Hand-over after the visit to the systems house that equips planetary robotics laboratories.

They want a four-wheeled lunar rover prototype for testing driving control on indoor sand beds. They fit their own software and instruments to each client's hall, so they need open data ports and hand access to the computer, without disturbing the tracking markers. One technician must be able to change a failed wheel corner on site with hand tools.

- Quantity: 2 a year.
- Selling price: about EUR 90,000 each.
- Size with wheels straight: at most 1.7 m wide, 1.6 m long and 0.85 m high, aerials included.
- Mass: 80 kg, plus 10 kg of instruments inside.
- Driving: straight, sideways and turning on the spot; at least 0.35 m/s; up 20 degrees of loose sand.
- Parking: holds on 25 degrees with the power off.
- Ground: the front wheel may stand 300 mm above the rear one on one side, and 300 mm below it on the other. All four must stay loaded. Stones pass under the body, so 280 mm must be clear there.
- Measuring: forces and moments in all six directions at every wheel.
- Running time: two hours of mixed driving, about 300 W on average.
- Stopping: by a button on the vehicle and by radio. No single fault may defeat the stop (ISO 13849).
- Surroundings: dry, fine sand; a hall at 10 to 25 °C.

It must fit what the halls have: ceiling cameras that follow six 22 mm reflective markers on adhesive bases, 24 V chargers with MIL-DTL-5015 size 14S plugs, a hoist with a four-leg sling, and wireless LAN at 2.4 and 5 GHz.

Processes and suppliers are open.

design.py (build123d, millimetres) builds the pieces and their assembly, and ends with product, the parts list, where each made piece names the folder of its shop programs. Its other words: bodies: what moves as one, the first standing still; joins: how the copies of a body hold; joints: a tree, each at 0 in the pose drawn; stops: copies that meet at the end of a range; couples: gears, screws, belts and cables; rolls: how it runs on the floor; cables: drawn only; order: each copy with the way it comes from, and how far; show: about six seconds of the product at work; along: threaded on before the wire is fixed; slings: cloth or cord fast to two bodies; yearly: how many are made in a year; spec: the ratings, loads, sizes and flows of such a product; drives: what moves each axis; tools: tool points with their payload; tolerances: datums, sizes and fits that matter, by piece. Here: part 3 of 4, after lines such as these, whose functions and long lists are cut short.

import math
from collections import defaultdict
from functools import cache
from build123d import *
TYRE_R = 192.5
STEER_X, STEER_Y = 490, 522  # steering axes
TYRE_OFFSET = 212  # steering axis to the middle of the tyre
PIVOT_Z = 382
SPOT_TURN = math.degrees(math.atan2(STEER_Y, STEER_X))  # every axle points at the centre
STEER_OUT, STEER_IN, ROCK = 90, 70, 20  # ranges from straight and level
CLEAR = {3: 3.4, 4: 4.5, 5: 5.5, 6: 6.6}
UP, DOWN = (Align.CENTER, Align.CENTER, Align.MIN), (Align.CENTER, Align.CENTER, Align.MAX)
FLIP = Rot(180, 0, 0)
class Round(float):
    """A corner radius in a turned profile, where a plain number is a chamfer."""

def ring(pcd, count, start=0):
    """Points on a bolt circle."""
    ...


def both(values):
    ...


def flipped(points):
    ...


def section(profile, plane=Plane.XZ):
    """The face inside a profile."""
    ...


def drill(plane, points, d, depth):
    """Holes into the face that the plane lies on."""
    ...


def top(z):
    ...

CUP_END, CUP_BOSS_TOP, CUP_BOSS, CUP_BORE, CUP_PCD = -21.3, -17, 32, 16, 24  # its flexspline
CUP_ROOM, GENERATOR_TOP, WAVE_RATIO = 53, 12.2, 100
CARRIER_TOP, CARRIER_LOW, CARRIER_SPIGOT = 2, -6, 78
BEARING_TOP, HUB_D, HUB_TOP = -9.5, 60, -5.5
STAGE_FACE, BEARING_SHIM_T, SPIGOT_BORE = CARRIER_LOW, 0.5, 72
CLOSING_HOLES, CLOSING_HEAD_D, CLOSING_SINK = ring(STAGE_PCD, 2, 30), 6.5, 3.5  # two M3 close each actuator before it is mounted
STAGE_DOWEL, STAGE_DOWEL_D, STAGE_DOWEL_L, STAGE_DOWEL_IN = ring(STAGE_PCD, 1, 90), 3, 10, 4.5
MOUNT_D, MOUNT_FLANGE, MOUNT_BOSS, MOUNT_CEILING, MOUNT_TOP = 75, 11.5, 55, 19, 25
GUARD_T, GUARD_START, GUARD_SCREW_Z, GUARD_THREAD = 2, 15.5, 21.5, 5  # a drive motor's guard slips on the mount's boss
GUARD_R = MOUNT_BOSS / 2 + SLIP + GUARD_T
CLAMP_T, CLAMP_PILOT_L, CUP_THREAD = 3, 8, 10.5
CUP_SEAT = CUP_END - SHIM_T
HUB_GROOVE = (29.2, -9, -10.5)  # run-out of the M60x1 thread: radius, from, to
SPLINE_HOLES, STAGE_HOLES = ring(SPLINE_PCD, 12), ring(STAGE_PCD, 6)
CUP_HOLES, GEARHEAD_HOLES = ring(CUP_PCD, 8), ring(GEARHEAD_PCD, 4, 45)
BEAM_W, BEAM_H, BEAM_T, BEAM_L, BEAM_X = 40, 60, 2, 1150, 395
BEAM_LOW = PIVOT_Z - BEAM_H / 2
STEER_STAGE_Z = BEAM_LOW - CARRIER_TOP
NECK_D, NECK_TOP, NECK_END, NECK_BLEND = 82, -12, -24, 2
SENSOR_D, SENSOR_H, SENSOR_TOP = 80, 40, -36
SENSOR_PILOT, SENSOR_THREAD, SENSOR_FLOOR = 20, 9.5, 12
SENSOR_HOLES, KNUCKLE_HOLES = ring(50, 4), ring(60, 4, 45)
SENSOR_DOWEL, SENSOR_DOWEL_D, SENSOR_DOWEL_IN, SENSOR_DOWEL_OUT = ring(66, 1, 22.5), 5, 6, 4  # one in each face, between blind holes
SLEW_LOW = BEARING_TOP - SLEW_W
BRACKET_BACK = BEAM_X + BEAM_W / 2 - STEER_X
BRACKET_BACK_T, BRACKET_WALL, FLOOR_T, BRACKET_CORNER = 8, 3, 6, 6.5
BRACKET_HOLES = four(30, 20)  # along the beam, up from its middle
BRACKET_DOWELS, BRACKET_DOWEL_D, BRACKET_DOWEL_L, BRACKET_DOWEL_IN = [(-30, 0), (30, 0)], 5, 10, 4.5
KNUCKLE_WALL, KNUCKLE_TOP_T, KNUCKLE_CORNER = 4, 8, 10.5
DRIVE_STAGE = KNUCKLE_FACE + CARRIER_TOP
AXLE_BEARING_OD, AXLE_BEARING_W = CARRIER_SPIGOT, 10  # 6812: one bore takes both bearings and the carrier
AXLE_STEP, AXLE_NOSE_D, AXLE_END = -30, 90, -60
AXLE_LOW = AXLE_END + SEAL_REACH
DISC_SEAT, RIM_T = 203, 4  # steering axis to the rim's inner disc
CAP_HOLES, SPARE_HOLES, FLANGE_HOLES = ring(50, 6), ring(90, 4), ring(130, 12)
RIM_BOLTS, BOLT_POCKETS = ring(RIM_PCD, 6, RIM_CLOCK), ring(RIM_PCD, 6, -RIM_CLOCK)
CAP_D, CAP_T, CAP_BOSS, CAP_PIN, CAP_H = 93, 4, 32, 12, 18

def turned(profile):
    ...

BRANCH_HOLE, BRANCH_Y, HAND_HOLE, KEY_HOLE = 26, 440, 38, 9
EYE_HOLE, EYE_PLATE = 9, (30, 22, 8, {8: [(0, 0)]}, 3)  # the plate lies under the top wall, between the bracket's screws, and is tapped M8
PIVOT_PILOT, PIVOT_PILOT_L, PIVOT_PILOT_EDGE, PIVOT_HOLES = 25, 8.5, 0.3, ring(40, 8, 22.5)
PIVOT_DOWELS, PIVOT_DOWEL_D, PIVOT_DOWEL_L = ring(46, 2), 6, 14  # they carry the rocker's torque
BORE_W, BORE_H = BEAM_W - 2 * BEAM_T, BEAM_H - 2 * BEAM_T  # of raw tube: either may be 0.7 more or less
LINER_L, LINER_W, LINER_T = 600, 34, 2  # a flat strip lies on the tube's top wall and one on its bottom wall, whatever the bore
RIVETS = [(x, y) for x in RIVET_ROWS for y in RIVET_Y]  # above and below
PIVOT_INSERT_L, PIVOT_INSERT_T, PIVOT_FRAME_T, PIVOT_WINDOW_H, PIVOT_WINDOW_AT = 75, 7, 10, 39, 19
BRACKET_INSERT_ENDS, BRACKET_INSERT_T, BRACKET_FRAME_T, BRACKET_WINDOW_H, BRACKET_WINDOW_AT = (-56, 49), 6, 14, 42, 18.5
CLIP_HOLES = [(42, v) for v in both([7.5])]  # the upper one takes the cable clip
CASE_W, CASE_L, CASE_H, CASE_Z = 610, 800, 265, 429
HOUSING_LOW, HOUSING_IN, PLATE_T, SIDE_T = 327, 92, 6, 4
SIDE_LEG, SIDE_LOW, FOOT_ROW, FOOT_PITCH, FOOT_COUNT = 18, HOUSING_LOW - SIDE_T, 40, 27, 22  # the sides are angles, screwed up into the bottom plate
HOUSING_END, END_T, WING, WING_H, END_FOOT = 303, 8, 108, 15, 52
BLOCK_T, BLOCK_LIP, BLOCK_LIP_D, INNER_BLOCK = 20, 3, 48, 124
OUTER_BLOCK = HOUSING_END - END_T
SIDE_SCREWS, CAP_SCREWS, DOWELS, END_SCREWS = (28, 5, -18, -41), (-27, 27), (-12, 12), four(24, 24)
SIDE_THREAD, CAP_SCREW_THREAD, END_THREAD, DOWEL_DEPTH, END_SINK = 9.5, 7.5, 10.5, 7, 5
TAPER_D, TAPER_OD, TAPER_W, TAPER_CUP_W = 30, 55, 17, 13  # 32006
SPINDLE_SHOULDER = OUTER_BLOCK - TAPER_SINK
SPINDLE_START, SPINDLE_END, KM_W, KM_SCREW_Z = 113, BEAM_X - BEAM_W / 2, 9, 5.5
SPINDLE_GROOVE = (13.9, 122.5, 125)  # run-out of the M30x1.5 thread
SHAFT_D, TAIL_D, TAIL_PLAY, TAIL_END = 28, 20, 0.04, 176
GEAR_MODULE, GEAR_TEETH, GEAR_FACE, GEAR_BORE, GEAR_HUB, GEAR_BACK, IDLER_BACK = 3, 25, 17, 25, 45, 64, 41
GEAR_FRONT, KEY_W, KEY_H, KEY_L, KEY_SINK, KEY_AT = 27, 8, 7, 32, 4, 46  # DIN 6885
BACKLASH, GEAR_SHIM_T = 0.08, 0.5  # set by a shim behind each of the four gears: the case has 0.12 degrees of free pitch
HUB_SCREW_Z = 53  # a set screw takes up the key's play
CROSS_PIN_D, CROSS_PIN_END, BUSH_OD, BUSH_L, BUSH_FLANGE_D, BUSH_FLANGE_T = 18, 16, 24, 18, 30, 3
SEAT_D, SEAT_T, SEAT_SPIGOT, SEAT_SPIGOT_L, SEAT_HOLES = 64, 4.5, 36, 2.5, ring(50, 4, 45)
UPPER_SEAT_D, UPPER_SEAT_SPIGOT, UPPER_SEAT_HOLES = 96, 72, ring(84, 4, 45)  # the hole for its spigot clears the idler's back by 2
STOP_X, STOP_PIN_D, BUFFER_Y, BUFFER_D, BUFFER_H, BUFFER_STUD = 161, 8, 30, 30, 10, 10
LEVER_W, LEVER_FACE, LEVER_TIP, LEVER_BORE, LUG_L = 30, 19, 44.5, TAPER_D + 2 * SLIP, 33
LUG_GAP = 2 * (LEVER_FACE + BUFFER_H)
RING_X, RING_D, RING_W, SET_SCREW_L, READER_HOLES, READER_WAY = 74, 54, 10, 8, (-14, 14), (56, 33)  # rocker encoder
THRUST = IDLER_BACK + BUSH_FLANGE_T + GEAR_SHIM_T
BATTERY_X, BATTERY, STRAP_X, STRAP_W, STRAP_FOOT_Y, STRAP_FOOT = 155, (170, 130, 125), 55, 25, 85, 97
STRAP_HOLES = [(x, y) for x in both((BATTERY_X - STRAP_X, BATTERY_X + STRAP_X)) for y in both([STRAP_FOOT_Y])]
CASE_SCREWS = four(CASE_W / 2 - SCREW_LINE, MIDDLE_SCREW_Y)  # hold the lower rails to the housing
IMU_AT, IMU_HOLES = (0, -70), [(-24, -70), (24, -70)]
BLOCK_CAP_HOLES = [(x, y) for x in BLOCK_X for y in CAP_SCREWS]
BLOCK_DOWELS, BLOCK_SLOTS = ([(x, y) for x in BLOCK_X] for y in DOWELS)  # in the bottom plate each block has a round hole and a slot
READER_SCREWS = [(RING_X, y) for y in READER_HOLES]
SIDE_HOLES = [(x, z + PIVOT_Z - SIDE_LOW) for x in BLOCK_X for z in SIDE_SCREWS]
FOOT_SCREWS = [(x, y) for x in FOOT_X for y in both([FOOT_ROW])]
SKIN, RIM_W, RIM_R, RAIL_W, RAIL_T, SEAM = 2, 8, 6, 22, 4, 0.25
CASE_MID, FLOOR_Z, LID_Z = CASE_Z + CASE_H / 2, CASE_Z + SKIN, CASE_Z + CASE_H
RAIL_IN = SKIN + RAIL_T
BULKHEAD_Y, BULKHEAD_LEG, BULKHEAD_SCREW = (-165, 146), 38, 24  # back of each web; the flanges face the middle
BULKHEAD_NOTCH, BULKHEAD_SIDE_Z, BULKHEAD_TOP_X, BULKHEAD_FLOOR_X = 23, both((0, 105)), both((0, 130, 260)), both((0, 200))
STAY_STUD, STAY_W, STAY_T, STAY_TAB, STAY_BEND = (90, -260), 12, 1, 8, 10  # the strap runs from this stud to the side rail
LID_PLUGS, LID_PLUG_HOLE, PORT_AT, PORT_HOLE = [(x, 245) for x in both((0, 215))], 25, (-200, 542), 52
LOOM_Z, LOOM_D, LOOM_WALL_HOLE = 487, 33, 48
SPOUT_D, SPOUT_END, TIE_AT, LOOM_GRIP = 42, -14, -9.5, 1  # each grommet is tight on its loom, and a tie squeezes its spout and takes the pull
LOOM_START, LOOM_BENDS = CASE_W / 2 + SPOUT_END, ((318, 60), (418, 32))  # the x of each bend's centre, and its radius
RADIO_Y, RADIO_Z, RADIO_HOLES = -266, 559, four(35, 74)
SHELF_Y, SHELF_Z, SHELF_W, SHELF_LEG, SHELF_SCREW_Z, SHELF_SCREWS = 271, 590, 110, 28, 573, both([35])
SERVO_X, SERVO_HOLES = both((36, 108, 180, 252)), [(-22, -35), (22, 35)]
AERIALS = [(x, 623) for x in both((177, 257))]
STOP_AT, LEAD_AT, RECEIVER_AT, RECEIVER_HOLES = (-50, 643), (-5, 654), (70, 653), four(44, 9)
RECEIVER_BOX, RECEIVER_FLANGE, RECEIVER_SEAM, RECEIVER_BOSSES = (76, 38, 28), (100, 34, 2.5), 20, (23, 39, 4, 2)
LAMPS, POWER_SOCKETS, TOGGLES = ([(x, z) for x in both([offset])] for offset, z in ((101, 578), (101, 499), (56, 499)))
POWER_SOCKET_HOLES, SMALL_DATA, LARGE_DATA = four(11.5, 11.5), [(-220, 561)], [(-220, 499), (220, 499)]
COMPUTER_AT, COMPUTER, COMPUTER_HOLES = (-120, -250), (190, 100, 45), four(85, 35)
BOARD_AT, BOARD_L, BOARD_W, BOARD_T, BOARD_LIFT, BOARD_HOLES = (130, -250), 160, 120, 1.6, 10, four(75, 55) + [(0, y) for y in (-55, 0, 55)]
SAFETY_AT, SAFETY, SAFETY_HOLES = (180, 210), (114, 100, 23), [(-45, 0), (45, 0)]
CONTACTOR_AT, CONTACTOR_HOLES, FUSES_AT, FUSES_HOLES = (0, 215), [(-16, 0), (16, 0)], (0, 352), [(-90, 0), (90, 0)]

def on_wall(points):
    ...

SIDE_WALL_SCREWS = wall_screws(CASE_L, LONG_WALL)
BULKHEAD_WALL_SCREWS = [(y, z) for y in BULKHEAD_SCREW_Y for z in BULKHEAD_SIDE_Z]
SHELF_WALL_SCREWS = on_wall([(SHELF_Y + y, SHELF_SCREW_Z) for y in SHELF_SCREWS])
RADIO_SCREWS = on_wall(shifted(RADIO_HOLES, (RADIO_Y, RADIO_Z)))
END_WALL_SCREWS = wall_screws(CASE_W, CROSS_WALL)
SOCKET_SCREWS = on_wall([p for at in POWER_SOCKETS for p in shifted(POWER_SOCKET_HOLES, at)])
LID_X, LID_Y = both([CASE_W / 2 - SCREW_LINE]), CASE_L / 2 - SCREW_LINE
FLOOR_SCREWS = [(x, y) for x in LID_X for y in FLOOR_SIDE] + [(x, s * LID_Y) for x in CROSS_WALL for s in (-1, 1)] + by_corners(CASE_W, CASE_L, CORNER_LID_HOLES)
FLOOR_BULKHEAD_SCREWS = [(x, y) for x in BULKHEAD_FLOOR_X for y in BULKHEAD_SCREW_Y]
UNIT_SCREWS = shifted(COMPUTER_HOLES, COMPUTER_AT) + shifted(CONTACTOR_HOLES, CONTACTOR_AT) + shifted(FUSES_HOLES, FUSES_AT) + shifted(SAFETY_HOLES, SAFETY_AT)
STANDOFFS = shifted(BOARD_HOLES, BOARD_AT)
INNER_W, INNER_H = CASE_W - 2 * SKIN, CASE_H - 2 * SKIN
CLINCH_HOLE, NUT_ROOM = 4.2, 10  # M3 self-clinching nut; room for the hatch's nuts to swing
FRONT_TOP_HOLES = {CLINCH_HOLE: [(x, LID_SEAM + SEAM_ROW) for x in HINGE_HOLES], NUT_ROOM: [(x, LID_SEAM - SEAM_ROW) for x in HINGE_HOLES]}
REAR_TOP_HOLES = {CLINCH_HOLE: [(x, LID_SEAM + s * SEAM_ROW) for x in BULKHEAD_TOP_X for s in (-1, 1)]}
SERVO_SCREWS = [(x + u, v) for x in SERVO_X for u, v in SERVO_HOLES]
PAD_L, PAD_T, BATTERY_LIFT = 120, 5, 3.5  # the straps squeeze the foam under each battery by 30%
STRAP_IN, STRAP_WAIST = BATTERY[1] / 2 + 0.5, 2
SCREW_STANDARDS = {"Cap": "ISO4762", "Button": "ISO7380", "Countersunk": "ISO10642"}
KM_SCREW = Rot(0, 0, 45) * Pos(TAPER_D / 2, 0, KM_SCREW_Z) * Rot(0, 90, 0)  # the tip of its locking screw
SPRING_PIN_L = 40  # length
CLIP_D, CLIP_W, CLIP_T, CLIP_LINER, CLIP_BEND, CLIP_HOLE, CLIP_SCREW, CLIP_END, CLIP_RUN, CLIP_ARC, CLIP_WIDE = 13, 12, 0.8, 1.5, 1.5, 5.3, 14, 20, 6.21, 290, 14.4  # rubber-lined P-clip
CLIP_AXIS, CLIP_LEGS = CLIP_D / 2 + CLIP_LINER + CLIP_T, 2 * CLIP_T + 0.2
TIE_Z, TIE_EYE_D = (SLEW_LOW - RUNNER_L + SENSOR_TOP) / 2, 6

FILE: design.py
def make_toggle():
    # The lever is drawn in one with the body
    with BuildPart() as switch:
        with Locations((0, 0, -SKIN)):
            Box(17.5, 29, 20, align=DOWN)
        revolve(section([(0, 10), (6, 10, 0.8), (6, -SKIN), (0, -SKIN)]), Axis.Z)
        with Locations(Location((0, 0, 6), (8, 0, 0))):
            Cone(2, 3, 20, align=UP)
            with Locations((0, 0, 20)):
                Sphere(3)
    return switch.part


def make_aerial_socket():
    return turned([(0, 10), (3.175, 10), (3.175, -SKIN), (5, -SKIN), (5, -SKIN - 2), (2.5, -SKIN - 2), (2.5, -14), (0, -14)])


def make_aerial():
    # Its swivel is drawn fixed
    with BuildPart() as aerial:
        revolve(section([(3.175, 3), (5, 3), (5, 14), (4.4, 14), (4.4, 36), (0, 36), (0, 10), (3.175, 10)]), Axis.Z)
        with Locations(Location((0, -6, 36), (-90, 0, 0))):
            add(turned([(0, 0), (5, 0, Round(2)), (5.2, 25), (3.8, 116, Round(3)), (0, 116)]))
    return aerial.part


def make_receiver():
    (length, width, height), (*flange, flange_t) = RECEIVER_BOX, RECEIVER_FLANGE
    with BuildPart() as box:
        with BuildSketch():
            RectangleRounded(length, width, 4)
        extrude(amount=height)
        fillet(box.edges().group_by(Axis.Z)[-1], 2)
        with BuildSketch():
            RectangleRounded(*flange, 4)
        extrude(amount=flange_t)
        with BuildSketch(top(RECEIVER_SEAM)):  # the lid's seam
            RectangleRounded(length + 2, width + 2, 5)
        extrude(amount=3)
        with GridLocations(*RECEIVER_BOSSES):  # the lid's screws stand in ribs along both sides
            Cylinder(2.5, height - 3, align=UP)
            with Locations((0, 0, height - 3)):
                Cylinder(1.5, 1.5, align=DOWN, mode=Mode.SUBTRACT)
        for at, way, d, reach in (((3, width / 2, 14), (-90, 0, 0), 14, 11), ((-length / 2, 0, 12), (0, -90, 0), 10, 6)):
            with Locations(Location(at, way)):
                Cylinder(d / 2, reach, align=UP)
        drill(top(flange_t), RECEIVER_HOLES, CLEAR[4], flange_t)
    return box.part


def make_whip():
    with BuildPart() as whip:
        with Locations(Location((3, 30, 14), (-90, 0, 0))):
            add(turned([(0, 0), (3.5, 0), (3.5, 48, Round(2)), (0, 48)]))
    return whip.part


SOCKET_H = 6


def unit(size, sockets, holes=(), foot=None):
    """A boxed unit on z = 0 with its sockets (place, direction); the holes are tapped, or clear in a foot plate."""
    # A socket and its keyed plug are drawn as one block
    with BuildPart() as box:
        Box(*size, align=UP)
        fillet(box.edges().filter_by(Axis.Z), 3)
        if foot:
            Box(*foot, 3, align=UP)
        for at, way in sockets.values():
            with Locations(Plane(at, z_dir=way)):
                Box(11, 11, SOCKET_H, align=UP)
        if holes:
            drill(top(3 if foot else 6), holes, CLEAR[3] if foot else 3, 3 if foot else 6)
    return box.part


X, Y, Z = Vector(1, 0, 0), Vector(0, 1, 0), Vector(0, 0, 1)
BATTERY_SOCKETS = {name: ((x, y, BATTERY[2]), Z) for name, x, y in (("plus", -15, 45), ("minus", 15, 45), ("logic", -15, -45), ("charge", 15, -45))}
SERVO_SOCKETS = {"power": ((0, 29, 18), Y), "motor": ((-7, -29, 18), -Y), "encoder": ((7, -29, 18), -Y), "in": ((-16, 0, 33), Z), "out": ((16, 0, 33), Z)}
COMPUTER_PORTS = ["force 3", "force 4", "imu", "encoder", "can", "force 1", "force 2", "data 1", "data 2", "radio 1", "battery", "radio 2", "data 3", "power"]
COMPUTER_SOCKETS = {name: ((26 * (k % 7 - 3), 25 if k < 7 else -25, COMPUTER[2]), Z) for k, name in enumerate(COMPUTER_PORTS)}
RADIO_SOCKETS = {"aerial 1": ((-20, 70, 28), Z), "aerial 2": ((20, 70, 28), Z), "lan": ((0, 20, 28), Z), "power": ((0, -20, 28), Z)}
CONTACTOR_SOCKETS = {"in 1": ((-16, -12, 55), Z), "in 2": ((16, -12, 55), Z), "out": ((0, 14, 55), Z), "coil": ((0, -25, 25), -Y)}
FUSE_SOCKETS = {**{k: ((26 * (k - 3.5), 6, 32), Z) for k in range(8)}, "plus": ((0, -20, 16), -Y), "bus": ((35, -20, 16), -Y), "minus 1": ((-70, -20, 16), -Y), "minus 2": ((70, -20, 16), -Y)}
IMU_SOCKETS = {"out": ((0, 0, 24), Z)}
SAFETY_SOCKETS = {"in": ((-40, -20, SAFETY[2]), Z)}


def make_battery_pad():
    with BuildPart() as pad:
        Box(STRAP_W, PAD_L, PAD_T, align=UP)
    return pad.part


def make_battery():
    with BuildPart() as pack:
        add(unit(BATTERY, BATTERY_SOCKETS))
        with Locations(*[(x, 0, BATTERY[2] - STRAP_WAIST) for x in both([STRAP_X])]):  # the straps lie in these grooves
            Box(STRAP_W + 1, BATTERY[1], STRAP_WAIST, align=UP, mode=Mode.SUBTRACT)
            with GridLocations(0, BATTERY[1], 1, 2):
                Box(STRAP_W + 1, 2.5, 2.5, rotation=(45, 0, 0), mode=Mode.SUBTRACT)
    return pack.part


# ---- The parts list, the place of every copy, and the order of assembly ----
PIECES, PLACES, BODIES, JOINS = {}, defaultdict(list), defaultdict(list), []
# Blackened screws are class 12.9, stainless ones A4-80. Hub nuts and every screw outside the case are set with medium threadlocker.
# The beams' M5 take 6 N m: 7 kN, and 210 MPa under the head. No paint lies in their grip. The actuators' M4 take 2.5 N m, the rims' M8 15.
# No hole is cut after joining: every doweled piece is pinned while it is still loose. The block dowels go in with retaining compound. Reducers, differential and flingers are packed with grease.
SCREWS = {}


def thread(d, pitch, start, end, male=False):
    return {"male": male, "d": d, "pitch": pitch, "from": list(start), "to": list(end)}


def axial(d, pitch, z0, z1, male=False, points=((0, 0),)):
    return [thread(d, pitch, (x, y, z0), (x, y, z1), male) for x, y in points]


def made(name, material, finish, threads=None):
    PIECES[name] = {"folder": name.lower().replace(" ", "_"), "material": material, "finish": finish, **({"threads": threads} if threads else {})}


def bought(name, sold_as, material=None, finish=None, grams=None, threads=None, **more):
    entry = {"bought": sold_as, "material": material, "finish": finish, "grams": grams, "threads": threads, **more}
    PIECES[name] = {key: value for key, value in entry.items() if value}


AL, HARD_AL, SHEET_AL, TUBE_AL = "aluminium 6061-T6", "aluminium 7075-T6", "aluminium 5052-H32", "aluminium 6063-T6"
STAINLESS, SHAFT_STEEL, CLEAR_COAT, BLACK, PALE = "stainless steel 303", "alloy steel 42CrMo4", "aluminium", "#1c1c20 anodised aluminium", "#cfcfca paint"
for name in ("Spline carrier", "Motor mount", "Steering housing", "Steering bracket", "Knuckle", "Axle housing", "Outer spacer", "Inner spacer", "Hub cap", "Pivot insert",
             "Bearing block", "End plate", "Housing top", "Housing bottom", "Housing side", "Pin seat"):
    made(name, AL, CLEAR_COAT)
for name in ("Outer rim", "Inner rim"):
    made(name, AL, CLEAR_COAT)
for name in ("Hatch", "Middle lid", "Rear lid", "Floor", "Front bulkhead", "Rear bulkhead", "Drive shelf", "Battery strap"):
    made(name, SHEET_AL, CLEAR_COAT)
for name in ("Side wall", "Rear wall", "Switch panel"):
    made(name, SHEET_AL, PALE)
for name in ("Long rail", "Cross rail", "Case post"):
    made(name, TUBE_AL, CLEAR_COAT)
for name in ("Steering hub", "Wheel hub"):
    made(name, HARD_AL, CLEAR_COAT, axial(HUB_D, 1, HUB_TOP, HUB_GROOVE[1], male=True))
made("Case corner", AL, "polished aluminium")
made("Beam", TUBE_AL, BLACK)
made("Beam liner", SHEET_AL, BLACK)
made("Bracket insert", AL, BLACK)
made("Hub nut", STAINLESS, "stainless steel", axial(HUB_D, 1, BEARING_TOP, HUB_TOP))
made("Flexspline clamp", STAINLESS, "stainless steel")
made("Pivot spindle", SHAFT_STEEL, "nickel", axial(TAPER_D, 1.5, SPINDLE_START, SPINDLE_GROOVE[1], male=True))
made("Half shaft", SHAFT_STEEL, "blackened steel")
made("Cross pin", SHAFT_STEEL, "blackened steel")
made("Power board", "FR4", "green")
made("Stop block", AL, CLEAR_COAT)
made("Stop lever", HARD_AL, CLEAR_COAT)
made("Upper pin seat", AL, CLEAR_COAT)
made("Seal runner", "stainless steel 420", "stainless steel")
made("Eye plate", STAINLESS, "stainless steel")
made("Motor guard", "PA6", "black plastic")

REDUCER = "strain wave reducer, cup component set 20, 100 to 1, 40 N m"
# With 58% left after the gears, a steering motor gives 40 N m at 2 A and 81 at 4 A, a drive motor 30 N m at 6 A and 60 at 12 A; their drives give no more.
# At 30 N m and full speed a drive motor gives 114 W and loses 9 W in its winding and 8 in iron and friction; its brake, held off at a third of the voltage, adds 1.5 and its gearhead 5 more.
# The bare can and the mount shed that at 3.5 K/W: in a 25 C hall the winding settles at 120 C of the 155 that it bears, and higher under the guard. The drive reads its thermistor, eases off from 135 C, and allows 12 A for 10 s.
STEER_MOTOR = "brushless servo motor 32 x 53, 24 V 40 W, 0.05 N m at 7800 rpm, with thermistor, 14 to 1 planetary head, spring-applied brake 0.06 N m, and multi-turn encoder"

DRIVE_MOTOR = "four-pole slotless servo motor 32 x 71, 24 V 115 W, 0.14 N m at 7800 rpm, 87% efficient, 155 C, with thermistor, encoder, 3.7 to 1 planetary head, and spring-applied output brake 0.6 N m"
SLEW, AXLE_BEARING, TAPER = "crossed roller bearing 60 x 76 x 8, slim, sealed, 8.5 kN", "ball bearing 6812-2RS, 60 x 78 x 10, 11.4 kN", "taper roller bearing 32006, 30 x 55 x 17"
ENCODER, HINGE = "absolute magnetic ring encoder 54, bore 28, 18 bit, 5 V", "stainless butt hinge 40 x 26"
bought("Circular spline", REDUCER, "cast iron", "grey steel", 130)
bought("Flexspline", REDUCER, "alloy steel", "bright steel", 56)
bought("Friction shim", "diamond-coated friction shim for a size 20 flexspline, 32 x 16 x 0.15", "spring steel", "nickel", 0.6)
bought("Wave generator", REDUCER, "bearing steel", "bright steel", 84)
FACE_THREADS = axial(3, 0.5, MOUNT_TOP, MOUNT_TOP + 8, points=GEARHEAD_HOLES)
for name, sold_as, grams, threads in (("Steering motor", STEER_MOTOR, 420, FACE_THREADS), ("Steering brake", STEER_MOTOR, 70, None), ("Drive motor", DRIVE_MOTOR, 420, None), ("Drive brake", DRIVE_MOTOR, 150, FACE_THREADS)):
    bought(name, sold_as, "stainless steel", "#8d8880 stainless steel", grams, threads)
for name, sold_as in (("Steering motor shaft", STEER_MOTOR), ("Drive motor shaft", DRIVE_MOTOR)):
    bought(name, sold_as, "alloy steel", "bright steel", 32, axial(4, 0.7, 0.3, 9))
for name, sold_as, outer, inner in (("Steering bearing", SLEW, 45, 42), ("Wheel bearing", AXLE_BEARING, 55, 50), ("Pivot bearing", TAPER, 56, 114)):
    bought(f"{name} outer ring", sold_as, "bearing steel", "ground steel", outer)
    bought(f"{name} inner ring", sold_as, "bearing steel", "ground steel", inner)
bought("Bearing shim", "precision shim ring 72 x 78, 0.3 to 0.9 thick in steps of 0.01", "spring steel", "bright steel", 2.7)
bought("Hub seal", "rotary shaft seal 65 x 75 x 5 with dust lip, NBR", "rubber NBR", "black rubber", 8)
bought("Pivot seal", "rotary shaft seal 35 x 47 x 7 with dust lip, NBR", "rubber NBR", "black rubber", 9)
bought("Generator washer", "large washer ISO7093 M4, 12 x 1", "stainless steel", "stainless steel", 0.8)
bought("Force sensor", "six-axis force and torque sensor 80 x 40, 5000 N, 250 N m, safe overload 750 N m, CAN, 24 V 2 W", "stainless steel", "stainless steel", 750,
       axial(5, 0.8, SENSOR_TOP - SENSOR_H, SENSOR_TOP - SENSOR_H + 11, points=KNUCKLE_HOLES))
bought("Tyre", "pneumatic scooter tyre 130/70-8, block tread, 150 kg, 2.5 bar at most", "rubber NR", "#2b2b2d rubber", 2700)
bought("Inner tube", "inner tube 130/70-8 with straight valve", "rubber", "black rubber", 400)
bought("Rim nut", "ISO4032 M8", finish="blackened steel")
bought("Set screw", f"ISO4026 M4x{SET_SCREW_L}")
bought("Small nut", "ISO4032 M3", finish="stainless steel")
bought("Clinch nut", "CLINCH M3", finish="zinc steel")
bought("Lifting eye", "eye bolt JIS B 1168 M8, 80 kg, stainless A2", "stainless steel", "stainless steel", 30, axial(8, 1.25, -15, 0, male=True))
bought("Rivet", "blind rivet 3.2 x 8, low dome, aluminium, grip 3.5 to 5", "aluminium", "aluminium", 0.4, set=True)
bought("Spindle nut", "shaft lock nut KMK 6, M30x1.5, 45 x 9, with locking screw", "steel C45", "bright steel", 55,
       [*axial(TAPER_D, 1.5, 0, KM_W), thread(4, 0.7, KM_SCREW.position, (KM_SCREW * Pos(0, 0, 7.5)).position)])
bought("Side gear", "mitre gear module 3, 25 teeth, hardened, bore 25 with keyway and tapped hub", "alloy steel", "blackened steel", 570,
       [thread(4, 0.7, (0, GEAR_HUB / 2, HUB_SCREW_Z), (0, GEAR_BORE / 2 + 3.3, HUB_SCREW_Z))])
bought("Gear shim", "shim ring 25 x 35 x 0.5, steel, DIN 988", "spring steel", "bright steel", 1.8)
bought("Idler shim", "shim ring 18 x 30 x 0.5, steel", "spring steel", "bright steel", 1.8)
bought("Idler gear", "mitre gear module 3, 25 teeth, hardened, bore 24", "alloy steel", "blackened steel", 355)
bought("Idler bush", "flanged sintered bush 18 x 24 x 18, flange 30 x 3", "sintered bronze", "bronze", 29)
bought("Gear key", "parallel key DIN6885 A 8 x 7 x 32, steel C45", "steel C45", "bright steel", 13)
bought("Gear circlip", "external circlip DIN471 25 x 1.2", "spring steel", "blackened steel", 1.9, flexible=True)
bought("Stop pin", "slotted spring pin ISO 8752 8 x 40, heavy duty, 42.76 kN", "spring steel", "oiled spring steel", 8.903)
bought("Block dowel", "ISO2338 4x12")
bought("Sensor dowel", "ISO2338 5x10")
for name, d, length in (("Stage", STAGE_DOWEL_D, STAGE_DOWEL_L), ("Bracket", BRACKET_DOWEL_D, BRACKET_DOWEL_L), ("Pivot", PIVOT_DOWEL_D, PIVOT_DOWEL_L)):
    bought(f"{name} dowel", f"ISO2338 {d}x{length}")
bought("Rocker buffer", "polyurethane buffer 30 x 10, 95 Shore A, on a steel plate with M8 stud", "TPU", "black rubber", 22, axial(8, 1.25, -BUFFER_STUD, 0, male=True))
bought("Encoder ring", ENCODER, "stainless steel", "grey steel", 90, [thread(4, 0.7, (0, RING_D / 2, RING_W / 2), (0, SHAFT_D / 2, RING_W / 2))])
bought("Encoder reader", ENCODER, "PBT", "black plastic", 20, axial(3, 0.5, 0, 8, points=[(0, y) for y in READER_HOLES]))
for name, sold_as, grams in (("Loom grommet", "spouted rubber grommet for a 48 mm hole, bore 32, 2 mm panel", 19), ("Lead grommet", "rubber grommet for a 20 mm hole, bore 12, 2 mm panel", 2),
                             ("Lid plug", "blind rubber grommet for a 25 mm hole, 2 mm panel", 4), ("Port plug", "blind rubber grommet for a 52 mm hole, 2 mm panel", 18),
                             ("Beam grommet", "rubber grommet for a 50 mm hole, bore 46, 2 mm panel", 3), ("Branch grommet", "split two-hole grommet for a 26 mm hole, grips an 8 and a 6 mm cable, 2 mm panel", 3)):
    bought(name, sold_as, "rubber EPDM", "black rubber", grams)
bought("Loom wrap", "self-amalgamating tape 25 x 0.5, wound half-lapped", "rubber EPDM", "black rubber", 22)
bought("Loom potting", "two-part polyurethane cable potting compound, 80 Shore A", "TPU", "black rubber", 10)
bought("Loom tie", "cable tie 4.8 x 370, nylon, 220 N", "pa66", "black nylon", 2.48)
bought("Sensor tie", "a long and a short nylon tie, 4.8 wide, looped together", "pa66", "black nylon", 2.5, flexible=True)
CLIP = "P-clip 13 mm, band 12 wide, rubber-lined steel, M5"
bought("Clip band", CLIP, "zinc steel", "zinc steel", 6.1)
bought("Clip liner", CLIP, "rubber", "black rubber", 1.6, flexible=True)
for kind, sold_as, grams in (("Power", "sealed in-line connector, keyed and latching, 5 pins, 60 V 16 A", 8), ("Signal", "sealed in-line connector, keyed and latching, 12 pins, 30 V 1.5 A", 5),
                             ("Sensor", "sealed in-line connector, twin-keyed and latching, 4 pins, 30 V 1.5 A", 5)):
    for half in ("plug", "socket"):
        bought(f"{kind} {half}", sold_as, "PA6", "black plastic", grams)
bought("Marker", "reflective motion-capture marker 22 mm on a self-adhesive base", "ABS", "#b8b8b4 plastic", 4)
CAPTIVE = "captive knurled panel screw M3 x 6 in a self-clinching ferrule"
bought("Hatch screw", CAPTIVE, "stainless steel", "stainless steel", 7, axial(3, 0.5, -6, 0, male=True))
bought("Hatch ferrule", CAPTIVE, "stainless steel", "stainless steel", 2)
bought("Hatch stud", "STUD M3x8")
bought("Hatch strap", "polyester webbing lanyard 12 x 1 with two eyelets, 300 long, 500 N", "fabric", "black fabric", 4)
bought("Hinge leaf", HINGE, "stainless steel", "stainless steel", 5)
bought("Hinge pin leaf", HINGE, "stainless steel", "stainless steel", 5)
# Round panel fittings: what they are sold as, collar, its height, thread, pitch, depth behind the panel
FITTINGS = {"Stop button": ("red mushroom E-stop button M16, head 30, twist release, 2 NC with direct opening, 3 A", 20, 5, 16, 1, 34), "Drive lamp": ("red LED panel indicator M22, lens 27, 24 V 0.4 W", 29, 6, 22, 1.5, 42),
            "Main lamp": ("green LED panel indicator M22, lens 27, 24 V 0.4 W", 29, 6, 22, 1.5, 42), "USB socket": ("sealed USB panel socket M20 with tethered cap", 28, 4, 20, 1, 30),
            "LAN socket": ("sealed RJ45 panel socket M27 with tethered cap", 36, 4, 27, 1.5, 35)}
for (name, (sold_as, collar, _, d, pitch, _)), colour in zip(FITTINGS.items(), ("#d8262c", "#e8442c", "#2fbf4a", "#12776f", "#12776f")):
    bought(name, sold_as, "PA6", "black plastic", 14, axial(d, pitch, -12, 0, male=True))
    bought(f"{name} cap", sold_as, "TPE" if "socket" in name else "PC", f"{colour} plastic", 5)
    bought(f"{name} nut", sold_as, "PA6", "black plastic", 2, axial(d, pitch, 0, 4))
CHARGE, TOGGLE, SMA = "MIL-DTL-5015 charging receptacle 14S, 2 pins, 13 A, with chained cap", "bat-handle power switch M12, lever 20, changeover on-on, 30 V 10 A", "SMA bulkhead socket 1/4-36"
bought("Charging socket", CHARGE, "aluminium", "black paint", 25, axial(22, 1.27, 6, 14, male=True))
bought("Charging cap", CHARGE, "aluminium", "black paint", 10, axial(22, 1.27, 6, 14))
bought("Toggle switch", TOGGLE, "brass", "chrome", 25, axial(12, 1, -SKIN, 10, male=True))
bought("Toggle nut", TOGGLE, "brass", "chrome", 1.5, axial(12, 1, 0, 2.5))
bought("Aerial socket", SMA, "brass", "brass", 4, axial(6.35, 0.7, -SKIN, 10, male=True))
bought("Aerial nut", SMA, "brass", "brass", 0.5, axial(6.35, 0.7, 0, 2))
bought("Aerial", "swivel dipole aerial 2.4 and 5 GHz, SMA", "ABS", "white plastic", 14, axial(6.35, 0.7, 3, 10))
RECEIVER = "radio stop receiver 24 V 1 W, two force-guided contacts 2 A that also open when the link is lost, with whip aerial"
bought("Stop receiver", RECEIVER, "ABS", "#e6dfc6 plastic", 90)
bought("Receiver nut", "ISO4032 M4", finish="stainless steel")
bought("Receiver whip", RECEIVER, "TPE", "black plastic", 5)
bought("Battery", "lithium iron phosphate battery 25.6 V 15 Ah, 40 A, with protection board, thermistor, main fuse and 10 A fuses on its small sockets", "ABS", "#26456e plastic", 3700)
bought("Battery pad", "self-adhesive EPDM foam tape 25 x 5, 120 long", "foam", "black foam", 2)
bought("Servo drive", "brushless servo drive 24 V, 6 A, 12 A peak for 10 s, CAN, with logic supply, torque-off and thermistor inputs, and brake output with holding voltage", "aluminium", "#303236 paint", 110)
bought("Steering drive", "brushless servo drive 24 V, 2 A, 4 A peak for 10 s, CAN, with logic supply, torque-off and thermistor inputs, and brake output with holding voltage", "aluminium", "#303236 paint", 110)
bought("Computer", "fanless real-time computer 24 V 25 W, CAN and LAN", "aluminium", "#44474c paint", 900, axial(3, 0.5, 0, 6, points=COMPUTER_HOLES))
bought("Radio", "wireless LAN bridge 12 V 5 W", "ABS", "white plastic", 260, axial(3, 0.5, 0, 6, points=RADIO_HOLES))
bought("Contactor", "DC contactor 100 A, coil 24 V 4 W without suppressor, with a normally closed mirror contact", "PBT", "black plastic", 200, axial(3, 0.5, 0, 6, points=CONTACTOR_HOLES))
bought("Safety relay", "two-channel stop relay to ISO 13849 PL e, 24 V 2 W, cross-fault detection, monitored reset on the falling edge, two contacts 6 A", "PA6", "#e8c21a plastic", 190,
       axial(3, 0.5, 0, 6, points=SAFETY_HOLES))
bought("Fuse block", "blade fuse block 100 A with four 15 A, four 5 A and one 3 A fuse and negative bar", "PBT", "black plastic", 260, axial(3, 0.5, 0, 6, points=FUSES_HOLES))
bought("Inertial sensor", "inertial measurement unit, 5 V 0.5 W", "aluminium", "#d9731a paint", 55)
bought("Board standoff", "brass pillar M3, 10 long, tapped through", "brass", "brass", 1.8, axial(3, 0.5, 0, BOARD_LIFT))


def way(place, local=Z):
    """A direction of the place, in the rover's frame."""
    return [round(c, 6) for c in (place * Pos(local)).position - place.position]


def spot(place, *local):
    return [round(c, 4) for c in (place * Pos(*local)).position]


def copy_of(piece, body, place):
    PLACES[piece].append(place)
    BODIES[body].append(name := f"{piece}-{len(PLACES[piece])}")
    return name


def put(steps, piece, body, places, come, travel):
    """Places one or more copies as one step, and gives their names."""
    names = [copy_of(piece, body, p) for p in (places if isinstance(places, list) else [places])]
    steps.append({"put": names, "from": list(come), "travel": travel})
    return names if isinstance(places, list) else names[0]


def put_unit(steps, parts, place, come, travel):
    """The parts (piece, body) of one bought unit."""
    names = [copy_of(piece, body, place) for piece, body in parts]
    steps.append({"put": names, "from": list(come), "travel": travel})
    return names


def put_group(steps, name, inner, come, travel):
    steps += [{"group": name, "steps": inner}, {"put": [f"@{name}"], "from": list(come), "travel": travel}]


def screw(steps, kind, m, length, body, face, points, finish="stainless steel", travel=None):
    """Screws with their heads on a face."""
    piece = f"{kind} screw M{m}x{length}"
    bought(piece, f"{SCREW_STANDARDS[kind]} M{m}x{length}", finish=finish)
    SCREWS[piece] = (kind, m, length)
    return put(steps, piece, body, [face * Pos(*p) for p in points], way(face), travel or length + 2)


def at_z(place, z, flip=False):
    return place * Pos(0, 0, z) * (FLIP if flip else Location())


def frame(origin, x_dir, z_dir):
    return Plane(origin, x_dir=x_dir, z_dir=z_dir).location


JOINTS, COUPLES, DRIVES, STOPS, ORDER = [], [], [], [], []


def hinge(name, on, moves, place, **more):
    JOINTS.append({"name": name, "type": "hinge", "on": on, "moves": moves, "at": spot(place, 0, 0, 0), "axis": way(place), **more})


def actuator(place, moved, joint, fixed, output, motor, leads=0):
    """One strain wave actuator, built from its output bearing toward the motor; moved is the place of its output, and leads turns the motor. Gives its steps and its hub."""
    steps, hub_steps, motor_steps, up, down, rotor = [], [], [], way(place), way(place, -Z), f"{joint} rotor"
    steering = motor == "Steering motor"
    housing = put(steps, "Steering housing" if steering else "Axle housing", fixed, place, up, 10)
    seal = put(steps, "Hub seal", fixed, at_z(place, NECK_END if steering else AXLE_END), down, 8)
    JOINS.append([seal, housing, "press"])
    JOINS.append([put(steps, "Stage dowel", fixed, place * Pos(*STAGE_DOWEL[0], STAGE_FACE - STAGE_DOWEL_IN), up, 8), housing, "press"])
    if steering:
        put_unit(steps, [("Steering bearing outer ring", fixed), ("Steering bearing inner ring", output)], at_z(place, SLEW_LOW), up, 15)
    else:
        rings = [("Wheel bearing outer ring", fixed), ("Wheel bearing inner ring", output)]
        put_unit(steps, rings, at_z(place, AXLE_LOW), up, 50)
        put(steps, "Outer spacer", fixed, at_z(place, AXLE_LOW + AXLE_BEARING_W), up, 40)
        put(steps, "Inner spacer", output, at_z(place, AXLE_LOW + AXLE_BEARING_W), up, 40)
        put_unit(steps, rings, at_z(place, BEARING_TOP - AXLE_BEARING_W), up, 16)
    hub = put(hub_steps, "Steering hub" if steering else "Wheel hub", output, moved, up, 5)
    put(hub_steps, "Seal runner", output, at_z(place, SLEW_LOW if steering else AXLE_LOW), up, 24 if steering else 60)
    put_group(steps, f"{joint} hub", hub_steps, down, 22 if steering else 58)
    put(steps, "Hub nut", output, place, up, 6)
    put(steps, "Bearing shim", fixed, at_z(place, BEARING_TOP), up, 6)
    put(steps, "Spline carrier", fixed, place, up, 10)
    screw(steps, "Cap", 3, 10, fixed, at_z(place, CARRIER_TOP - CLOSING_SINK), CLOSING_HOLES, travel=18)
    put(steps, "Friction shim", output, at_z(moved, CUP_SEAT), up, 30)
    cup = put(steps, "Flexspline", output, moved, up, 30)
    put(steps, "Flexspline clamp", output, at_z(moved, CUP_BOSS_TOP), up, 36)
    screw(steps, "Cap", 3, 16, output, at_z(moved, CUP_BOSS_TOP + CLAMP_T), CUP_HOLES, "blackened steel", 40)
    put(steps, "Circular spline", fixed, place, up, 10)
    put(motor_steps, "Motor mount", fixed, place, up, 10)
    case, shaft, _ = put_unit(motor_steps, [(motor, fixed), (f"{motor} shaft", rotor), ("Steering brake" if steering else "Drive brake", fixed)], place * Rot(0, 0, leads), up, 28)
    screw(motor_steps, "Cap", 3, 12, fixed, at_z(place, MOUNT_CEILING, flip=True), GEARHEAD_HOLES, travel=28)
    generator = put(motor_steps, "Wave generator", rotor, place * Rot(0, 0, leads), down, 15)
    put(motor_steps, "Generator washer", rotor, at_z(place, -1), down, 5)
    screw(motor_steps, "Button", 4, 8, rotor, at_z(place, -1, flip=True), [(0, 0)])
    put_group(steps, f"{joint} motor", motor_steps, up, 14)
    screw(steps, "Cap", 3, 16, fixed, at_z(place, MOUNT_FLANGE), SPLINE_HOLES, "blackened steel")
    hinge(rotor, fixed, rotor, place)
    COUPLES.append({"follows": rotor, "drive": joint, "ratio": -WAVE_RATIO, "between": [generator, cup], "unit": True})
    DRIVES.append({"joint": joint, "by": [case, shaft], "brake": True, **({"rated": 40, "peak": 80, "speed": 30} if steering else {"rated": 30, "peak": 60, "speed": 126})})
    return steps, hub


# The cross housing with both pivots
SIDES = {1: "right", -1: "left"}
PIVOT = {1: frame((0, 0, PIVOT_Z), Y, X), -1: frame((0, 0, PIVOT_Z), Y, -X)}  # the left one is the right one turned over
CENTRE, BOTTOM, BASE = Pos(0, 0, PIVOT_Z), Pos(0, 0, HOUSING_LOW), "case"
put(ORDER, "Housing bottom", BASE, BOTTOM, Z, 10)
put(ORDER, "Pin seat", BASE, at_z(BOTTOM, PLATE_T), Z, 6)
screw(ORDER, "Countersunk", 4, 10, BASE, at_z(BOTTOM, PLATE_T + SEAT_T), SEAT_HOLES)
put(ORDER, "Cross pin", BASE, CENTRE, Z, 10)
put(ORDER, "Idler shim", BASE, at_z(CENTRE, -THRUST), Z, 100)


def idler(name, place, travel):
    steps = []
    gear = put(steps, "Idler gear", name, place, Z, 5)
    JOINS.append([put(steps, "Idler bush", name, at_z(place, IDLER_BACK), way(place), BUSH_L), gear, "press"])
    put_group(ORDER, name, steps, Z, travel)
    hinge(name, BASE, name, CENTRE)
    return gear


LOW_IDLER, SIDE_GEARS, LEVERS, BUFFERS, BLOCKS = idler("lower idler", frame((0, 0, PIVOT_Z), Y, -Z), 100), {}, {}, {}, {}
for s, side in SIDES.items():
    steps, axis, rocker, out = [], PIVOT[s], f"{side} rocker", X * s
    upright = lambda x, facing: frame((s * x, 0, PIVOT_Z), Y * facing * s, out * facing)
    rings = [("Pivot bearing outer ring", BASE), ("Pivot bearing inner ring", rocker)]
    outer, inner, across = [], [], way(axis, Y)
    BLOCKS[s * (OUTER_BLOCK - BLOCK_T / 2)] = put(outer, "Bearing block", BASE, upright(OUTER_BLOCK, 1), out, 5)
    put_unit(outer, rings, at_z(axis, SPINDLE_SHOULDER - TAPER_W), out, 20)
    plate = put(outer, "End plate", BASE, upright(OUTER_BLOCK, 1), out, 5)
    screw(outer, "Cap", 5, 12, BASE, upright(HOUSING_END - END_SINK, 1), END_SCREWS, "blackened steel", 20)
    JOINS.append([put(outer, "Pivot seal", BASE, at_z(axis, HOUSING_END, flip=True), out, 10), plate, "press"])
    spindle = put(steps, "Pivot spindle", rocker, axis, out, 5)
    dowels = put(steps, "Pivot dowel", rocker, [axis * Pos(*p, SPINDLE_END - PIVOT_DOWEL_D) for p in PIVOT_DOWELS], out, 12)
    JOINS += [[name, spindle, "press"] for name in dowels]
    put_group(outer, f"{side} spindle", steps, out, 285)
    LEVERS[s] = put(outer, "Stop lever", rocker, at_z(axis, STOP_X + LEVER_W / 2), -out, 70)
    shaft = put(outer, "Half shaft", rocker, axis, -out, 68)
    JOINS.append([shaft, spindle, "glue"])
    JOINS.append([put(outer, "Stop pin", rocker, axis * frame((0, SPRING_PIN_L / 2, STOP_X), Z, Y), across, 44), spindle, "press"])  # its slot lies in the line of the load
    BLOCKS[s * (INNER_BLOCK + BLOCK_T / 2)] = put(inner, "Stop block", BASE, upright(INNER_BLOCK, -1), out, 5)
    for up in (1, -1):
        BUFFERS[s, up] = put(inner, "Rocker buffer", BASE, [frame((s * STOP_X, y, PIVOT_Z - up * LUG_GAP / 2), X, Z * up) for y in both([BUFFER_Y])], Z * up, 12)
    put_unit(inner, rings, at_z(axis, INNER_BLOCK + TAPER_W, flip=True), -out, 20)
    put_group(outer, f"{side} inner bearing", inner, -out, 160)
    nut = at_z(axis, INNER_BLOCK, flip=True)
    put(outer, "Spindle nut", rocker, nut, -out, 105)
    put(outer, "Set screw", rocker, at_z(nut * KM_SCREW, SET_SCREW_L), way(nut * KM_SCREW), 15)
    if s > 0:
        put(outer, "Encoder ring", rocker, at_z(axis, RING_X - RING_W / 2), -out, 60)
        put(outer, "Set screw", rocker, Pos(RING_X, 0, PIVOT_Z + SHAFT_D / 2 + SET_SCREW_L), Z, 15)
    put(outer, "Gear shim", rocker, at_z(axis, GEAR_BACK), -out, 45)
    put(outer, "Gear key", rocker, axis * frame((0, GEAR_BORE / 2 - KEY_SINK, KEY_AT), Z, Y), across, 25)
    SIDE_GEARS[s] = put(outer, "Side gear", rocker, axis, -out, 45)
    put(outer, "Set screw", rocker, axis * frame((0, GEAR_BORE / 2 - KEY_SINK + KEY_H + SET_SCREW_L, HUB_SCREW_Z), Z, Y), across, 15)
    JOINS.append([put(outer, "Gear circlip", rocker, at_z(axis, GEAR_FRONT - 1.2), -out, 8), shaft, "snap"])
    ORDER += [{"group": f"{side} pivot", "steps": outer}, {"put": [f"@{side} pivot"], "path": [list(out * 40), list(out * 40 + Z * 110)]}]
    hinge(rocker, BASE, rocker, PIVOT[1], range=[-ROCK, ROCK], holds_by="load")  # the ground under its two wheels sets it
# The spindle nuts are still slack, so the blocks float: first the dowels, then the screws, and then the nuts are set and locked.
for name, (x, _) in zip(put(ORDER, "Block dowel", BASE, [BOTTOM * Pos(*p, 0.5) for p in BLOCK_DOWELS + BLOCK_SLOTS], -Z, 15), BLOCK_DOWELS + BLOCK_SLOTS):
    JOINS.append([name, BLOCKS[x], "press"])
screw(ORDER, "Button", 4, 12, BASE, BOTTOM * FLIP, BLOCK_CAP_HOLES)
put(ORDER, "Encoder reader", BASE, BOTTOM * Pos(RING_X, 0, PLATE_T), Y, 80)
screw(ORDER, "Button", 3, 12, BASE, BOTTOM * FLIP, READER_SCREWS)
TOP_IDLER = idler("upper idler", frame((0, 0, PIVOT_Z), Y, Z), 30)
put(ORDER, "Idler shim", BASE, at_z(CENTRE, THRUST - GEAR_SHIM_T), Z, 12)
COUPLES += [{"follows": "upper idler", "drive": "right rocker", "ratio": -1, "between": [TOP_IDLER, SIDE_GEARS[1]]},
            {"follows": "lower idler", "drive": "right rocker", "ratio": 1, "between": [LOW_IDLER, SIDE_GEARS[1]]},
            {"follows": "left rocker", "drive": "upper idler", "ratio": 1, "between": [SIDE_GEARS[-1], TOP_IDLER]}]
STOPS += [{"joint": "right rocker", "at": ROCK * up, "between": [LEVERS[1], BUFFERS[1, up][0]]} for up in (1, -1)]
for s in (-1, 1):
    heel = frame((0, s * (HOUSING_IN / 2 + SIDE_T), SIDE_LOW), X * s, Y * -s)
    put(ORDER, "Housing side", BASE, heel, Y * s, 70)
    screw(ORDER, "Button", 4, 12, BASE, heel * FLIP, flipped(SIDE_HOLES), travel=70)
screw(ORDER, "Button", 3, 8, BASE, Pos(0, 0, SIDE_LOW) * FLIP, FOOT_SCREWS)
put(ORDER, "Housing top", BASE, Pos(0, 0, CASE_Z - PLATE_T), Z, 15)
screw(ORDER, "Countersunk", 4, 12, BASE, Pos(0, 0, CASE_Z), BLOCK_CAP_HOLES)
put(ORDER, "Upper pin seat", BASE, Pos(0, 0, CASE_Z), Z, 10)
screw(ORDER, "Countersunk", 4, 10, BASE, Pos(0, 0, CASE_Z + SEAT_T), UPPER_SEAT_HOLES)

# The beams and their corner units
CORNERS, TYRES = {}, {}
CLIP_AT = Vector(BEAM_X + BEAM_W / 2 - BEAM_T - BRACKET_INSERT_T - CLIP_AXIS, STEER_Y + CLIP_HOLES[1][0], PIVOT_Z + CLIP_HOLES[1][1] - CLIP_SCREW)  # the cables' middle in each beam's mouth


def grommets(steps, piece, face, points, sheet, body=BASE):
    names = put(steps, piece, body, [face * Pos(*p) for p in points], way(face), 16)
    JOINS.extend([name, sheet, "snap"] for name in names)
    return names


for s, side in SIDES.items():
    steps, rocker, out = [], f"{side} rocker", X * s
    beam = Pos(s * BEAM_X, 0, PIVOT_Z) * Rot(0, 0, 90 - 90 * s)
    web, slide = beam * frame((-BORE_W / 2, 0, 0), Y, X), (BEAM_L + LINER_L) / 2 + 5
    tube = put(steps, "Beam", rocker, beam, Z, 5)
    put(steps, "Beam liner", rocker, [beam * frame((0, 0, up * BORE_H / 2), Y, Z * -up) for up in (1, -1)], Y, slide)
    pivot_insert = put(steps, "Pivot insert", rocker, web, Y, slide)  # dry: the rivets' tails cage it within 0.75, and the spindle's pilot picks it up
    for up in (1, -1):
        put(steps, "Rivet", rocker, [beam * frame((*p, up * BEAM_H / 2), X, Z * up) for p in RIVETS], Z * up, 10)
    put_group(ORDER, f"{side} beam", steps, out, 12)
    screw(ORDER, "Cap", 5, 16, rocker, at_z(web, PIVOT_INSERT_T), PIVOT_HOLES, "blackened steel", 52)
    JOINS.append([pivot_insert, tube, "glue"])  # caulked now, through the lightening holes
    outer_face = beam * frame((BEAM_W / 2, 0, 0), Y, X)
    grommets(ORDER, "Beam grommet", outer_face, [(0, 0)], tube, rocker)
    for t, end in ((-1, "front"), (1, "rear")):
        name, wheel_steps = f"{end} {side}", []
        steer, wheel, knuckle = f"{name} steering", f"{name} wheel", f"{name} knuckle"
        bracket = Pos(s * STEER_X, t * STEER_Y, BEAM_LOW) * Rot(0, 0, 90 - 90 * s)
        stage = at_z(bracket, -CARRIER_TOP)
        turned_out = stage * Rot(0, 0, s * t * SPOT_TURN)
        axle = at_z(turned_out, TYRE_R - STEER_STAGE_Z) * frame((0, 0, 0), Y, X)
        drive, outward = at_z(axle, DRIVE_STAGE, flip=True), way(axle)
        CORNERS[name] = (s, t, rocker, knuckle, turned_out, axle)
        hinge(steer, rocker, knuckle, turned_out, range=sorted(round(s * t * (a - SPOT_TURN), 1) for a in (STEER_OUT, -STEER_IN)))
        hinge(wheel, knuckle, wheel, drive)
        steps, hub = actuator(stage, turned_out, steer, rocker, knuckle, "Steering motor", 90 - 90 * s * t)
        wedge = put(steps, "Steering bracket", rocker, bracket, Z, 160)
        dowels = [bracket * frame((BRACKET_BACK + BRACKET_DOWEL_IN, y, BEAM_H / 2 + z), Y, -X) for y, z in BRACKET_DOWELS]
        JOINS += [[dowel, wedge, "press"] for dowel in put(steps, "Bracket dowel", rocker, dowels, -out, 8)]
        screw(steps, "Cap", 4, 20, rocker, at_z(bracket, FLOOR_T), STAGE_HOLES, travel=60)
        sensor_steps = []
        sensor = put(sensor_steps, "Force sensor", knuckle, turned_out, -Z, 8)
        for z, come in ((SENSOR_TOP - SENSOR_DOWEL_IN, Z), (SENSOR_TOP - SENSOR_H - SENSOR_DOWEL_OUT, -Z)):
            JOINS.append([put(sensor_steps, "Sensor dowel", knuckle, turned_out * Pos(*SENSOR_DOWEL[0], z), come, 8), sensor, "press"])
        put_group(steps, f"{name} sensor", sensor_steps, -Z, 8)
        screw(steps, "Cap", 5, 20, knuckle, at_z(turned_out, SENSOR_TOP - SENSOR_FLOOR, flip=True), SENSOR_HOLES, travel=52)
        put(steps, "Knuckle", knuckle, axle, -Z, 8)
        screw(steps, "Cap", 5, 16, knuckle, at_z(turned_out, SENSOR_TOP - SENSOR_H - KNUCKLE_TOP_T, flip=True), KNUCKLE_HOLES, "blackened steel")
        steps[-1] = {"put": steps[-1]["put"], "path": [[0, 0, -20], list(Vector(0, 0, -20) - Vector(outward) * 80)]}
        drive_steps = actuator(drive, drive, wheel, knuckle, wheel, "Drive motor")[0]
        put(drive_steps, "Motor guard", knuckle, drive * Rot(0, 0, 45 * s * t - 45), way(drive), 128)  # the leads' plugs go through its window first
        for x, y in ring(2 * GUARD_R, 2, 45):
            screw(drive_steps, "Button", 3, 6, knuckle, drive * Plane((x, y, GUARD_SCREW_Z), z_dir=(x, y, 0)).location, [(0, 0)])
        put_group(steps, f"{name} drive", drive_steps, outward, 145)
        screw(steps, "Cap", 4, 20, knuckle, at_z(drive, CARRIER_TOP + FLOOR_T), STAGE_HOLES, travel=110)
        tie = copy_of("Sensor tie", knuckle, at_z(turned_out, TIE_Z, flip=s * t < 0))
        steps.append({"put": [tie], "in_place": "tied"})
        JOINS.append([tie, hub, "tie"])
        inside, insert_steps = frame((s * (BEAM_X + BEAM_W / 2 - BEAM_T), t * STEER_Y, PIVOT_Z), Y * t, -out), []
        clip = frame((s * (CLIP_AT.X + CLIP_AXIS), t * CLIP_AT.Y, CLIP_AT.Z), Z, -out)
        insert = put(insert_steps, "Bracket insert", rocker, inside, out, 5)  # dry: a finger in the hand hole leads it onto the dowels
        put_unit(insert_steps, [("Clip band", rocker), ("Clip liner", rocker)], clip, -out, 35)
        screw(insert_steps, "Button", 5, 6, rocker, at_z(clip, CLIP_LEGS), [(CLIP_SCREW, 0)], travel=35)
        put_group(ORDER, f"{name} insert", insert_steps, Y * t, 115)
        eye = Pos(s * BEAM_X, t * STEER_Y, PIVOT_Z + BEAM_H / 2)
        put(ORDER, "Eye plate", rocker, eye * frame((0, 0, -BEAM_T - EYE_PLATE[2]), Y, Z), Y * t, 75)  # now, as the bracket's screw heads will bar its way
        put(ORDER, "Lifting eye", rocker, eye * Rot(0, 0, 90), Z, 18)
        put_group(ORDER, f"{name} corner", steps, out, 10)
        screw(ORDER, "Cap", 5, 16, rocker, at_z(inside, BRACKET_INSERT_T), BRACKET_HOLES, "blackened steel", 52)
        JOINS.append([insert, tube, "glue"])  # caulked now, through the branch hole
        grommets(ORDER, "Branch grommet", frame((s * (BEAM_X + BEAM_W / 2), 0, PIVOT_Z), Y * t, out), [(BRANCH_Y, 0)], tube, rocker)
        inner_rim, outer_rim = at_z(axle, DISC_SEAT, flip=True), at_z(axle, DISC_SEAT + 2 * RIM_T)
        TYRES[wheel] = put(wheel_steps, "Tyre", wheel, at_z(axle, TYRE_OFFSET), outward, 10)
        wheel_steps.append({"put": [copy_of("Inner tube", wheel, outer_rim)], "in_place": "threaded"})  # folded into the tyre while flat, and pumped up last
        put(wheel_steps, "Outer rim", wheel, outer_rim, outward, 75)
        put(wheel_steps, "Inner rim", wheel, inner_rim, way(inner_rim), 65)
        screw(wheel_steps, "Button", 8, 20, wheel, inner_rim, BOLT_POCKETS, "blackened steel", 75)
        put(wheel_steps, "Rim nut", wheel, [outer_rim * Pos(*p) for p in RIM_BOLTS], outward, 15)
        put_group(ORDER, wheel, wheel_steps, outward, 65)
        put(ORDER, "Hub cap", wheel, outer_rim, outward, 75)
        screw(ORDER, "Cap", 6, 25, wheel, at_z(outer_rim, CAP_T), CAP_HOLES, "blackened steel", 80)

# The case: floor and bulkheads, what stands on the floor, the walls, the lids
def panel_screws(steps, face, points, length=6):
    return screw(steps, "Button", 3, length, BASE, face, points)


def units(steps, piece, places, come=Z, travel=10):
    """Places electric units; gives their places back for the cables."""
    put(steps, piece, BASE, places, come, travel)
    return places


ON_FLOOR, UNDER_FLOOR, ON_LID = Pos(0, 0, FLOOR_Z), Pos(0, 0, CASE_Z) * FLIP, Pos(0, 0, LID_Z)
floor_sheet = put(ORDER, "Floor", BASE, Pos(0, 0, CASE_Z), Z, 12)
grommets(ORDER, "Lead grommet", ON_FLOOR, [READER_WAY], floor_sheet)
JOINS += [[name, floor_sheet, "glue"] for name in put(ORDER, "Battery pad", BASE, [ON_FLOOR * Pos(x, 0) for x, y in STRAP_HOLES if y > 0], Z, 10)]
for piece, y, facing, holes in (("Front bulkhead", BULKHEAD_Y[0], Y, FRONT_TOP_HOLES), ("Rear bulkhead", BULKHEAD_Y[1], -Y, REAR_TOP_HOLES)):
    steps, web = [], frame((0, y, CASE_MID), Z.cross(facing), facing)
    sheet = put(steps, piece, BASE, web, Z, 5)
    flanges = [(Y, INNER_H, holes[CLINCH_HOLE]), (-Y, INNER_H, [(x, BULKHEAD_SCREW) for x in BULKHEAD_FLOOR_X])]
    for out, size, points in flanges + [(X * s, INNER_W, [(v, BULKHEAD_SCREW) for v in BULKHEAD_SIDE_Z]) for s in SIDES]:
        nuts = [web * frame(out * (size / 2 - SKIN) + out.cross(Z) * u + Z * v, Z, -out) for u, v in points]
        JOINS += [[name, sheet, "press"] for name in put(steps, "Clinch nut", BASE, nuts, way(web, -out), 4)]
    put_group(ORDER, piece.lower(), steps, Z, 10)

panel_screws(ORDER, UNDER_FLOOR, flipped(FLOOR_BULKHEAD_SCREWS))
BATTERIES = dict(zip(SIDES, units(ORDER, "Battery", [ON_FLOOR * Pos(s * BATTERY_X, 0, BATTERY_LIFT) for s in SIDES], travel=270)))
put(ORDER, "Battery strap", BASE, [frame((x, 0, FLOOR_Z), Y, Z) for x, y in STRAP_HOLES if y > 0], Z, 270)
screw(ORDER, "Cap", 5, 10, BASE, at_z(ON_FLOOR, SKIN), STRAP_HOLES, travel=270)
IMU = units(ORDER, "Inertial sensor", ON_FLOOR * Pos(*IMU_AT))
panel_screws(ORDER, at_z(ON_FLOOR, 3), IMU_HOLES, 10)
BRAIN, CONTACTOR, FUSES, RELAY = (units(ORDER, piece, ON_FLOOR * Pos(*at)) for piece, at in (("Computer", COMPUTER_AT), ("Contactor", CONTACTOR_AT), ("Fuse block", FUSES_AT), ("Safety relay", SAFETY_AT)))
put(ORDER, "Board standoff", BASE, [ON_FLOOR * Pos(*p) for p in STANDOFFS], Z, 10)
panel_screws(ORDER, UNDER_FLOOR, flipped(UNIT_SCREWS + STANDOFFS))
BOARD = units(ORDER, "Power board", ON_FLOOR * Pos(*BOARD_AT, BOARD_LIFT))
panel_screws(ORDER, at_z(BOARD, BOARD_T), BOARD_HOLES)


def edge_piece(origin, first, second):
    """The place of a rail or corner whose x and y point into the case."""
    return frame(origin, first, first.cross(second))


shelf_steps, RADIOS = [], {}
put(shelf_steps, "Drive shelf", BASE, Pos(0, SHELF_Y, SHELF_Z) * FLIP, Z, 5)
SERVOS = [Pos(x, SHELF_Y, SHELF_Z) for x in SERVO_X]
units(shelf_steps, "Servo drive", SERVOS[1:4:2] + SERVOS[4::2])
units(shelf_steps, "Steering drive", SERVOS[0:4:2] + SERVOS[5::2])
panel_screws(shelf_steps, Pos(0, SHELF_Y, SHELF_Z + 3), SERVO_SCREWS)
for s, side in SIDES.items():
    steps, out, x = [], X * s, s * CASE_W / 2
    face, outside = frame((x, 0, CASE_MID), Y, out), (list if s > 0 else flipped)
    wall = put(steps, "Side wall", BASE, frame((x - (s > 0) * SKIN, 0, CASE_MID), Y, X), out, 5)
    tips = [(t, u) for t in (-1, 1) for u in (-1, 1)]
    put(steps, "Case corner", BASE, [edge_piece((x, t * CASE_L / 2, CASE_MID + u * CASE_H / 2), *(-out, Y * -t)[::-s * t * u]) for t, u in tips], -out, 8)
    put(steps, "Case post", BASE, [edge_piece((x, t * CASE_L / 2, CASE_MID), -out, Y * -t) for t in (-1, 1)], -out, 50)
    put(steps, "Long rail", BASE, [edge_piece((x, 0, CASE_MID + u * CASE_H / 2), -out, Z * -u) for u in (-1, 1)], -out, 50)
    if s > 0:
        put(steps, "Hatch strap", BASE, Pos(0, STAY_STUD[1]), -out, 50)
        panel_screws(steps, Pos(LID_X[1], STAY_STUD[1], LID_Z - RAIL_IN - STAY_T) * FLIP, [(0, 0)], 4)
    RADIOS[s] = units(steps, "Radio", frame((x - s * SKIN, RADIO_Y, RADIO_Z), Y * -s, -out), -out, 50)
    panel_screws(steps, face, outside(SIDE_WALL_SCREWS + RADIO_SCREWS))
    [spout] = grommets(steps, "Loom grommet", face, outside(on_wall([(0, LOOM_Z)])), wall)
    put_group(ORDER, f"{side} wall", steps, out, 50)
    if s > 0:
        put_group(ORDER, "drive shelf", shelf_steps, -X, 30)
    panel_screws(ORDER, face, outside(BULKHEAD_WALL_SCREWS + SHELF_WALL_SCREWS))
    wrap = copy_of("Loom wrap", BASE, Rot(0, 0, 90 - 90 * s))
    potting = copy_of("Loom potting", BASE, frame((s * LOOM_START, 0, LOOM_Z), Y, out))
    tie = copy_of("Loom tie", BASE, frame((x + s * TIE_AT, 0, LOOM_Z), Y, -Z))
    ORDER += [{"put": [name], "in_place": how} for name, how in ((wrap, "wound"), (potting, "poured"), (tie, "tied"))]
    JOINS += [[wrap, spout, "press"], [potting, wrap, "glue"], [tie, spout, "clamp"]]
for t in (-1, 1):
    put(ORDER, "Cross rail", BASE, [edge_piece((0, t * CASE_L / 2, CASE_MID + u * CASE_H / 2), Y * -t, Z * -u) for u in (-1, 1)], Y * t, 50)
panel_screws(ORDER, UNDER_FLOOR, flipped(FLOOR_SCREWS))
panel_screws(ORDER, at_z(UNDER_FLOOR, PLATE_T), CASE_SCREWS, 12)
REAR = frame((0, CASE_L / 2, CASE_MID), X, Y)
wall = put(ORDER, "Rear wall", BASE, REAR * FLIP, Y, 8)
panel_screws(ORDER, REAR, END_WALL_SCREWS)
grommets(ORDER, "Port plug", REAR, flipped(on_wall([PORT_AT])), wall)

steps, PANEL = [], frame((0, -CASE_L / 2, 0), X, -Y)
FRONT = PANEL * Pos(0, CASE_MID)
wall = put(steps, "Switch panel", BASE, at_z(FRONT, -SKIN), -Y, 5)
for piece, points in zip(FITTINGS, ([STOP_AT], LAMPS[:1], LAMPS[1:], SMALL_DATA, LARGE_DATA)):
    for p in points:
        JOINS.append([*put_unit(steps, [(f"{piece} cap", BASE), (piece, BASE)], PANEL * Pos(*p), -Y, 46), "press"])
        put(steps, f"{piece} nut", BASE, PANEL * Pos(*p, -SKIN - 4), Y, 46)
for p in POWER_SOCKETS:
    put(steps, "Charging socket", BASE, PANEL * Pos(*p), -Y, 20)
screw(steps, "Button", 3, 8, BASE, at_z(FRONT, 3), SOCKET_SCREWS)
put(steps, "Small nut", BASE, [FRONT * Pos(*p, -SKIN) * FLIP for p in SOCKET_SCREWS], Y, 20)
put(steps, "Charging cap", BASE, [PANEL * Pos(*p) for p in POWER_SOCKETS], -Y, 12)
for piece, points, travel in (("Toggle switch", TOGGLES, 34), ("Aerial socket", AERIALS, 16)):
    put(steps, piece, BASE, [PANEL * Pos(*p) for p in points], Y, travel)
    put(steps, f"{piece.split()[0]} nut", BASE, [PANEL * Pos(*p) for p in points], -Y, travel)
put(steps, "Aerial", BASE, [PANEL * Pos(*p) for p in AERIALS], -Y, 12)
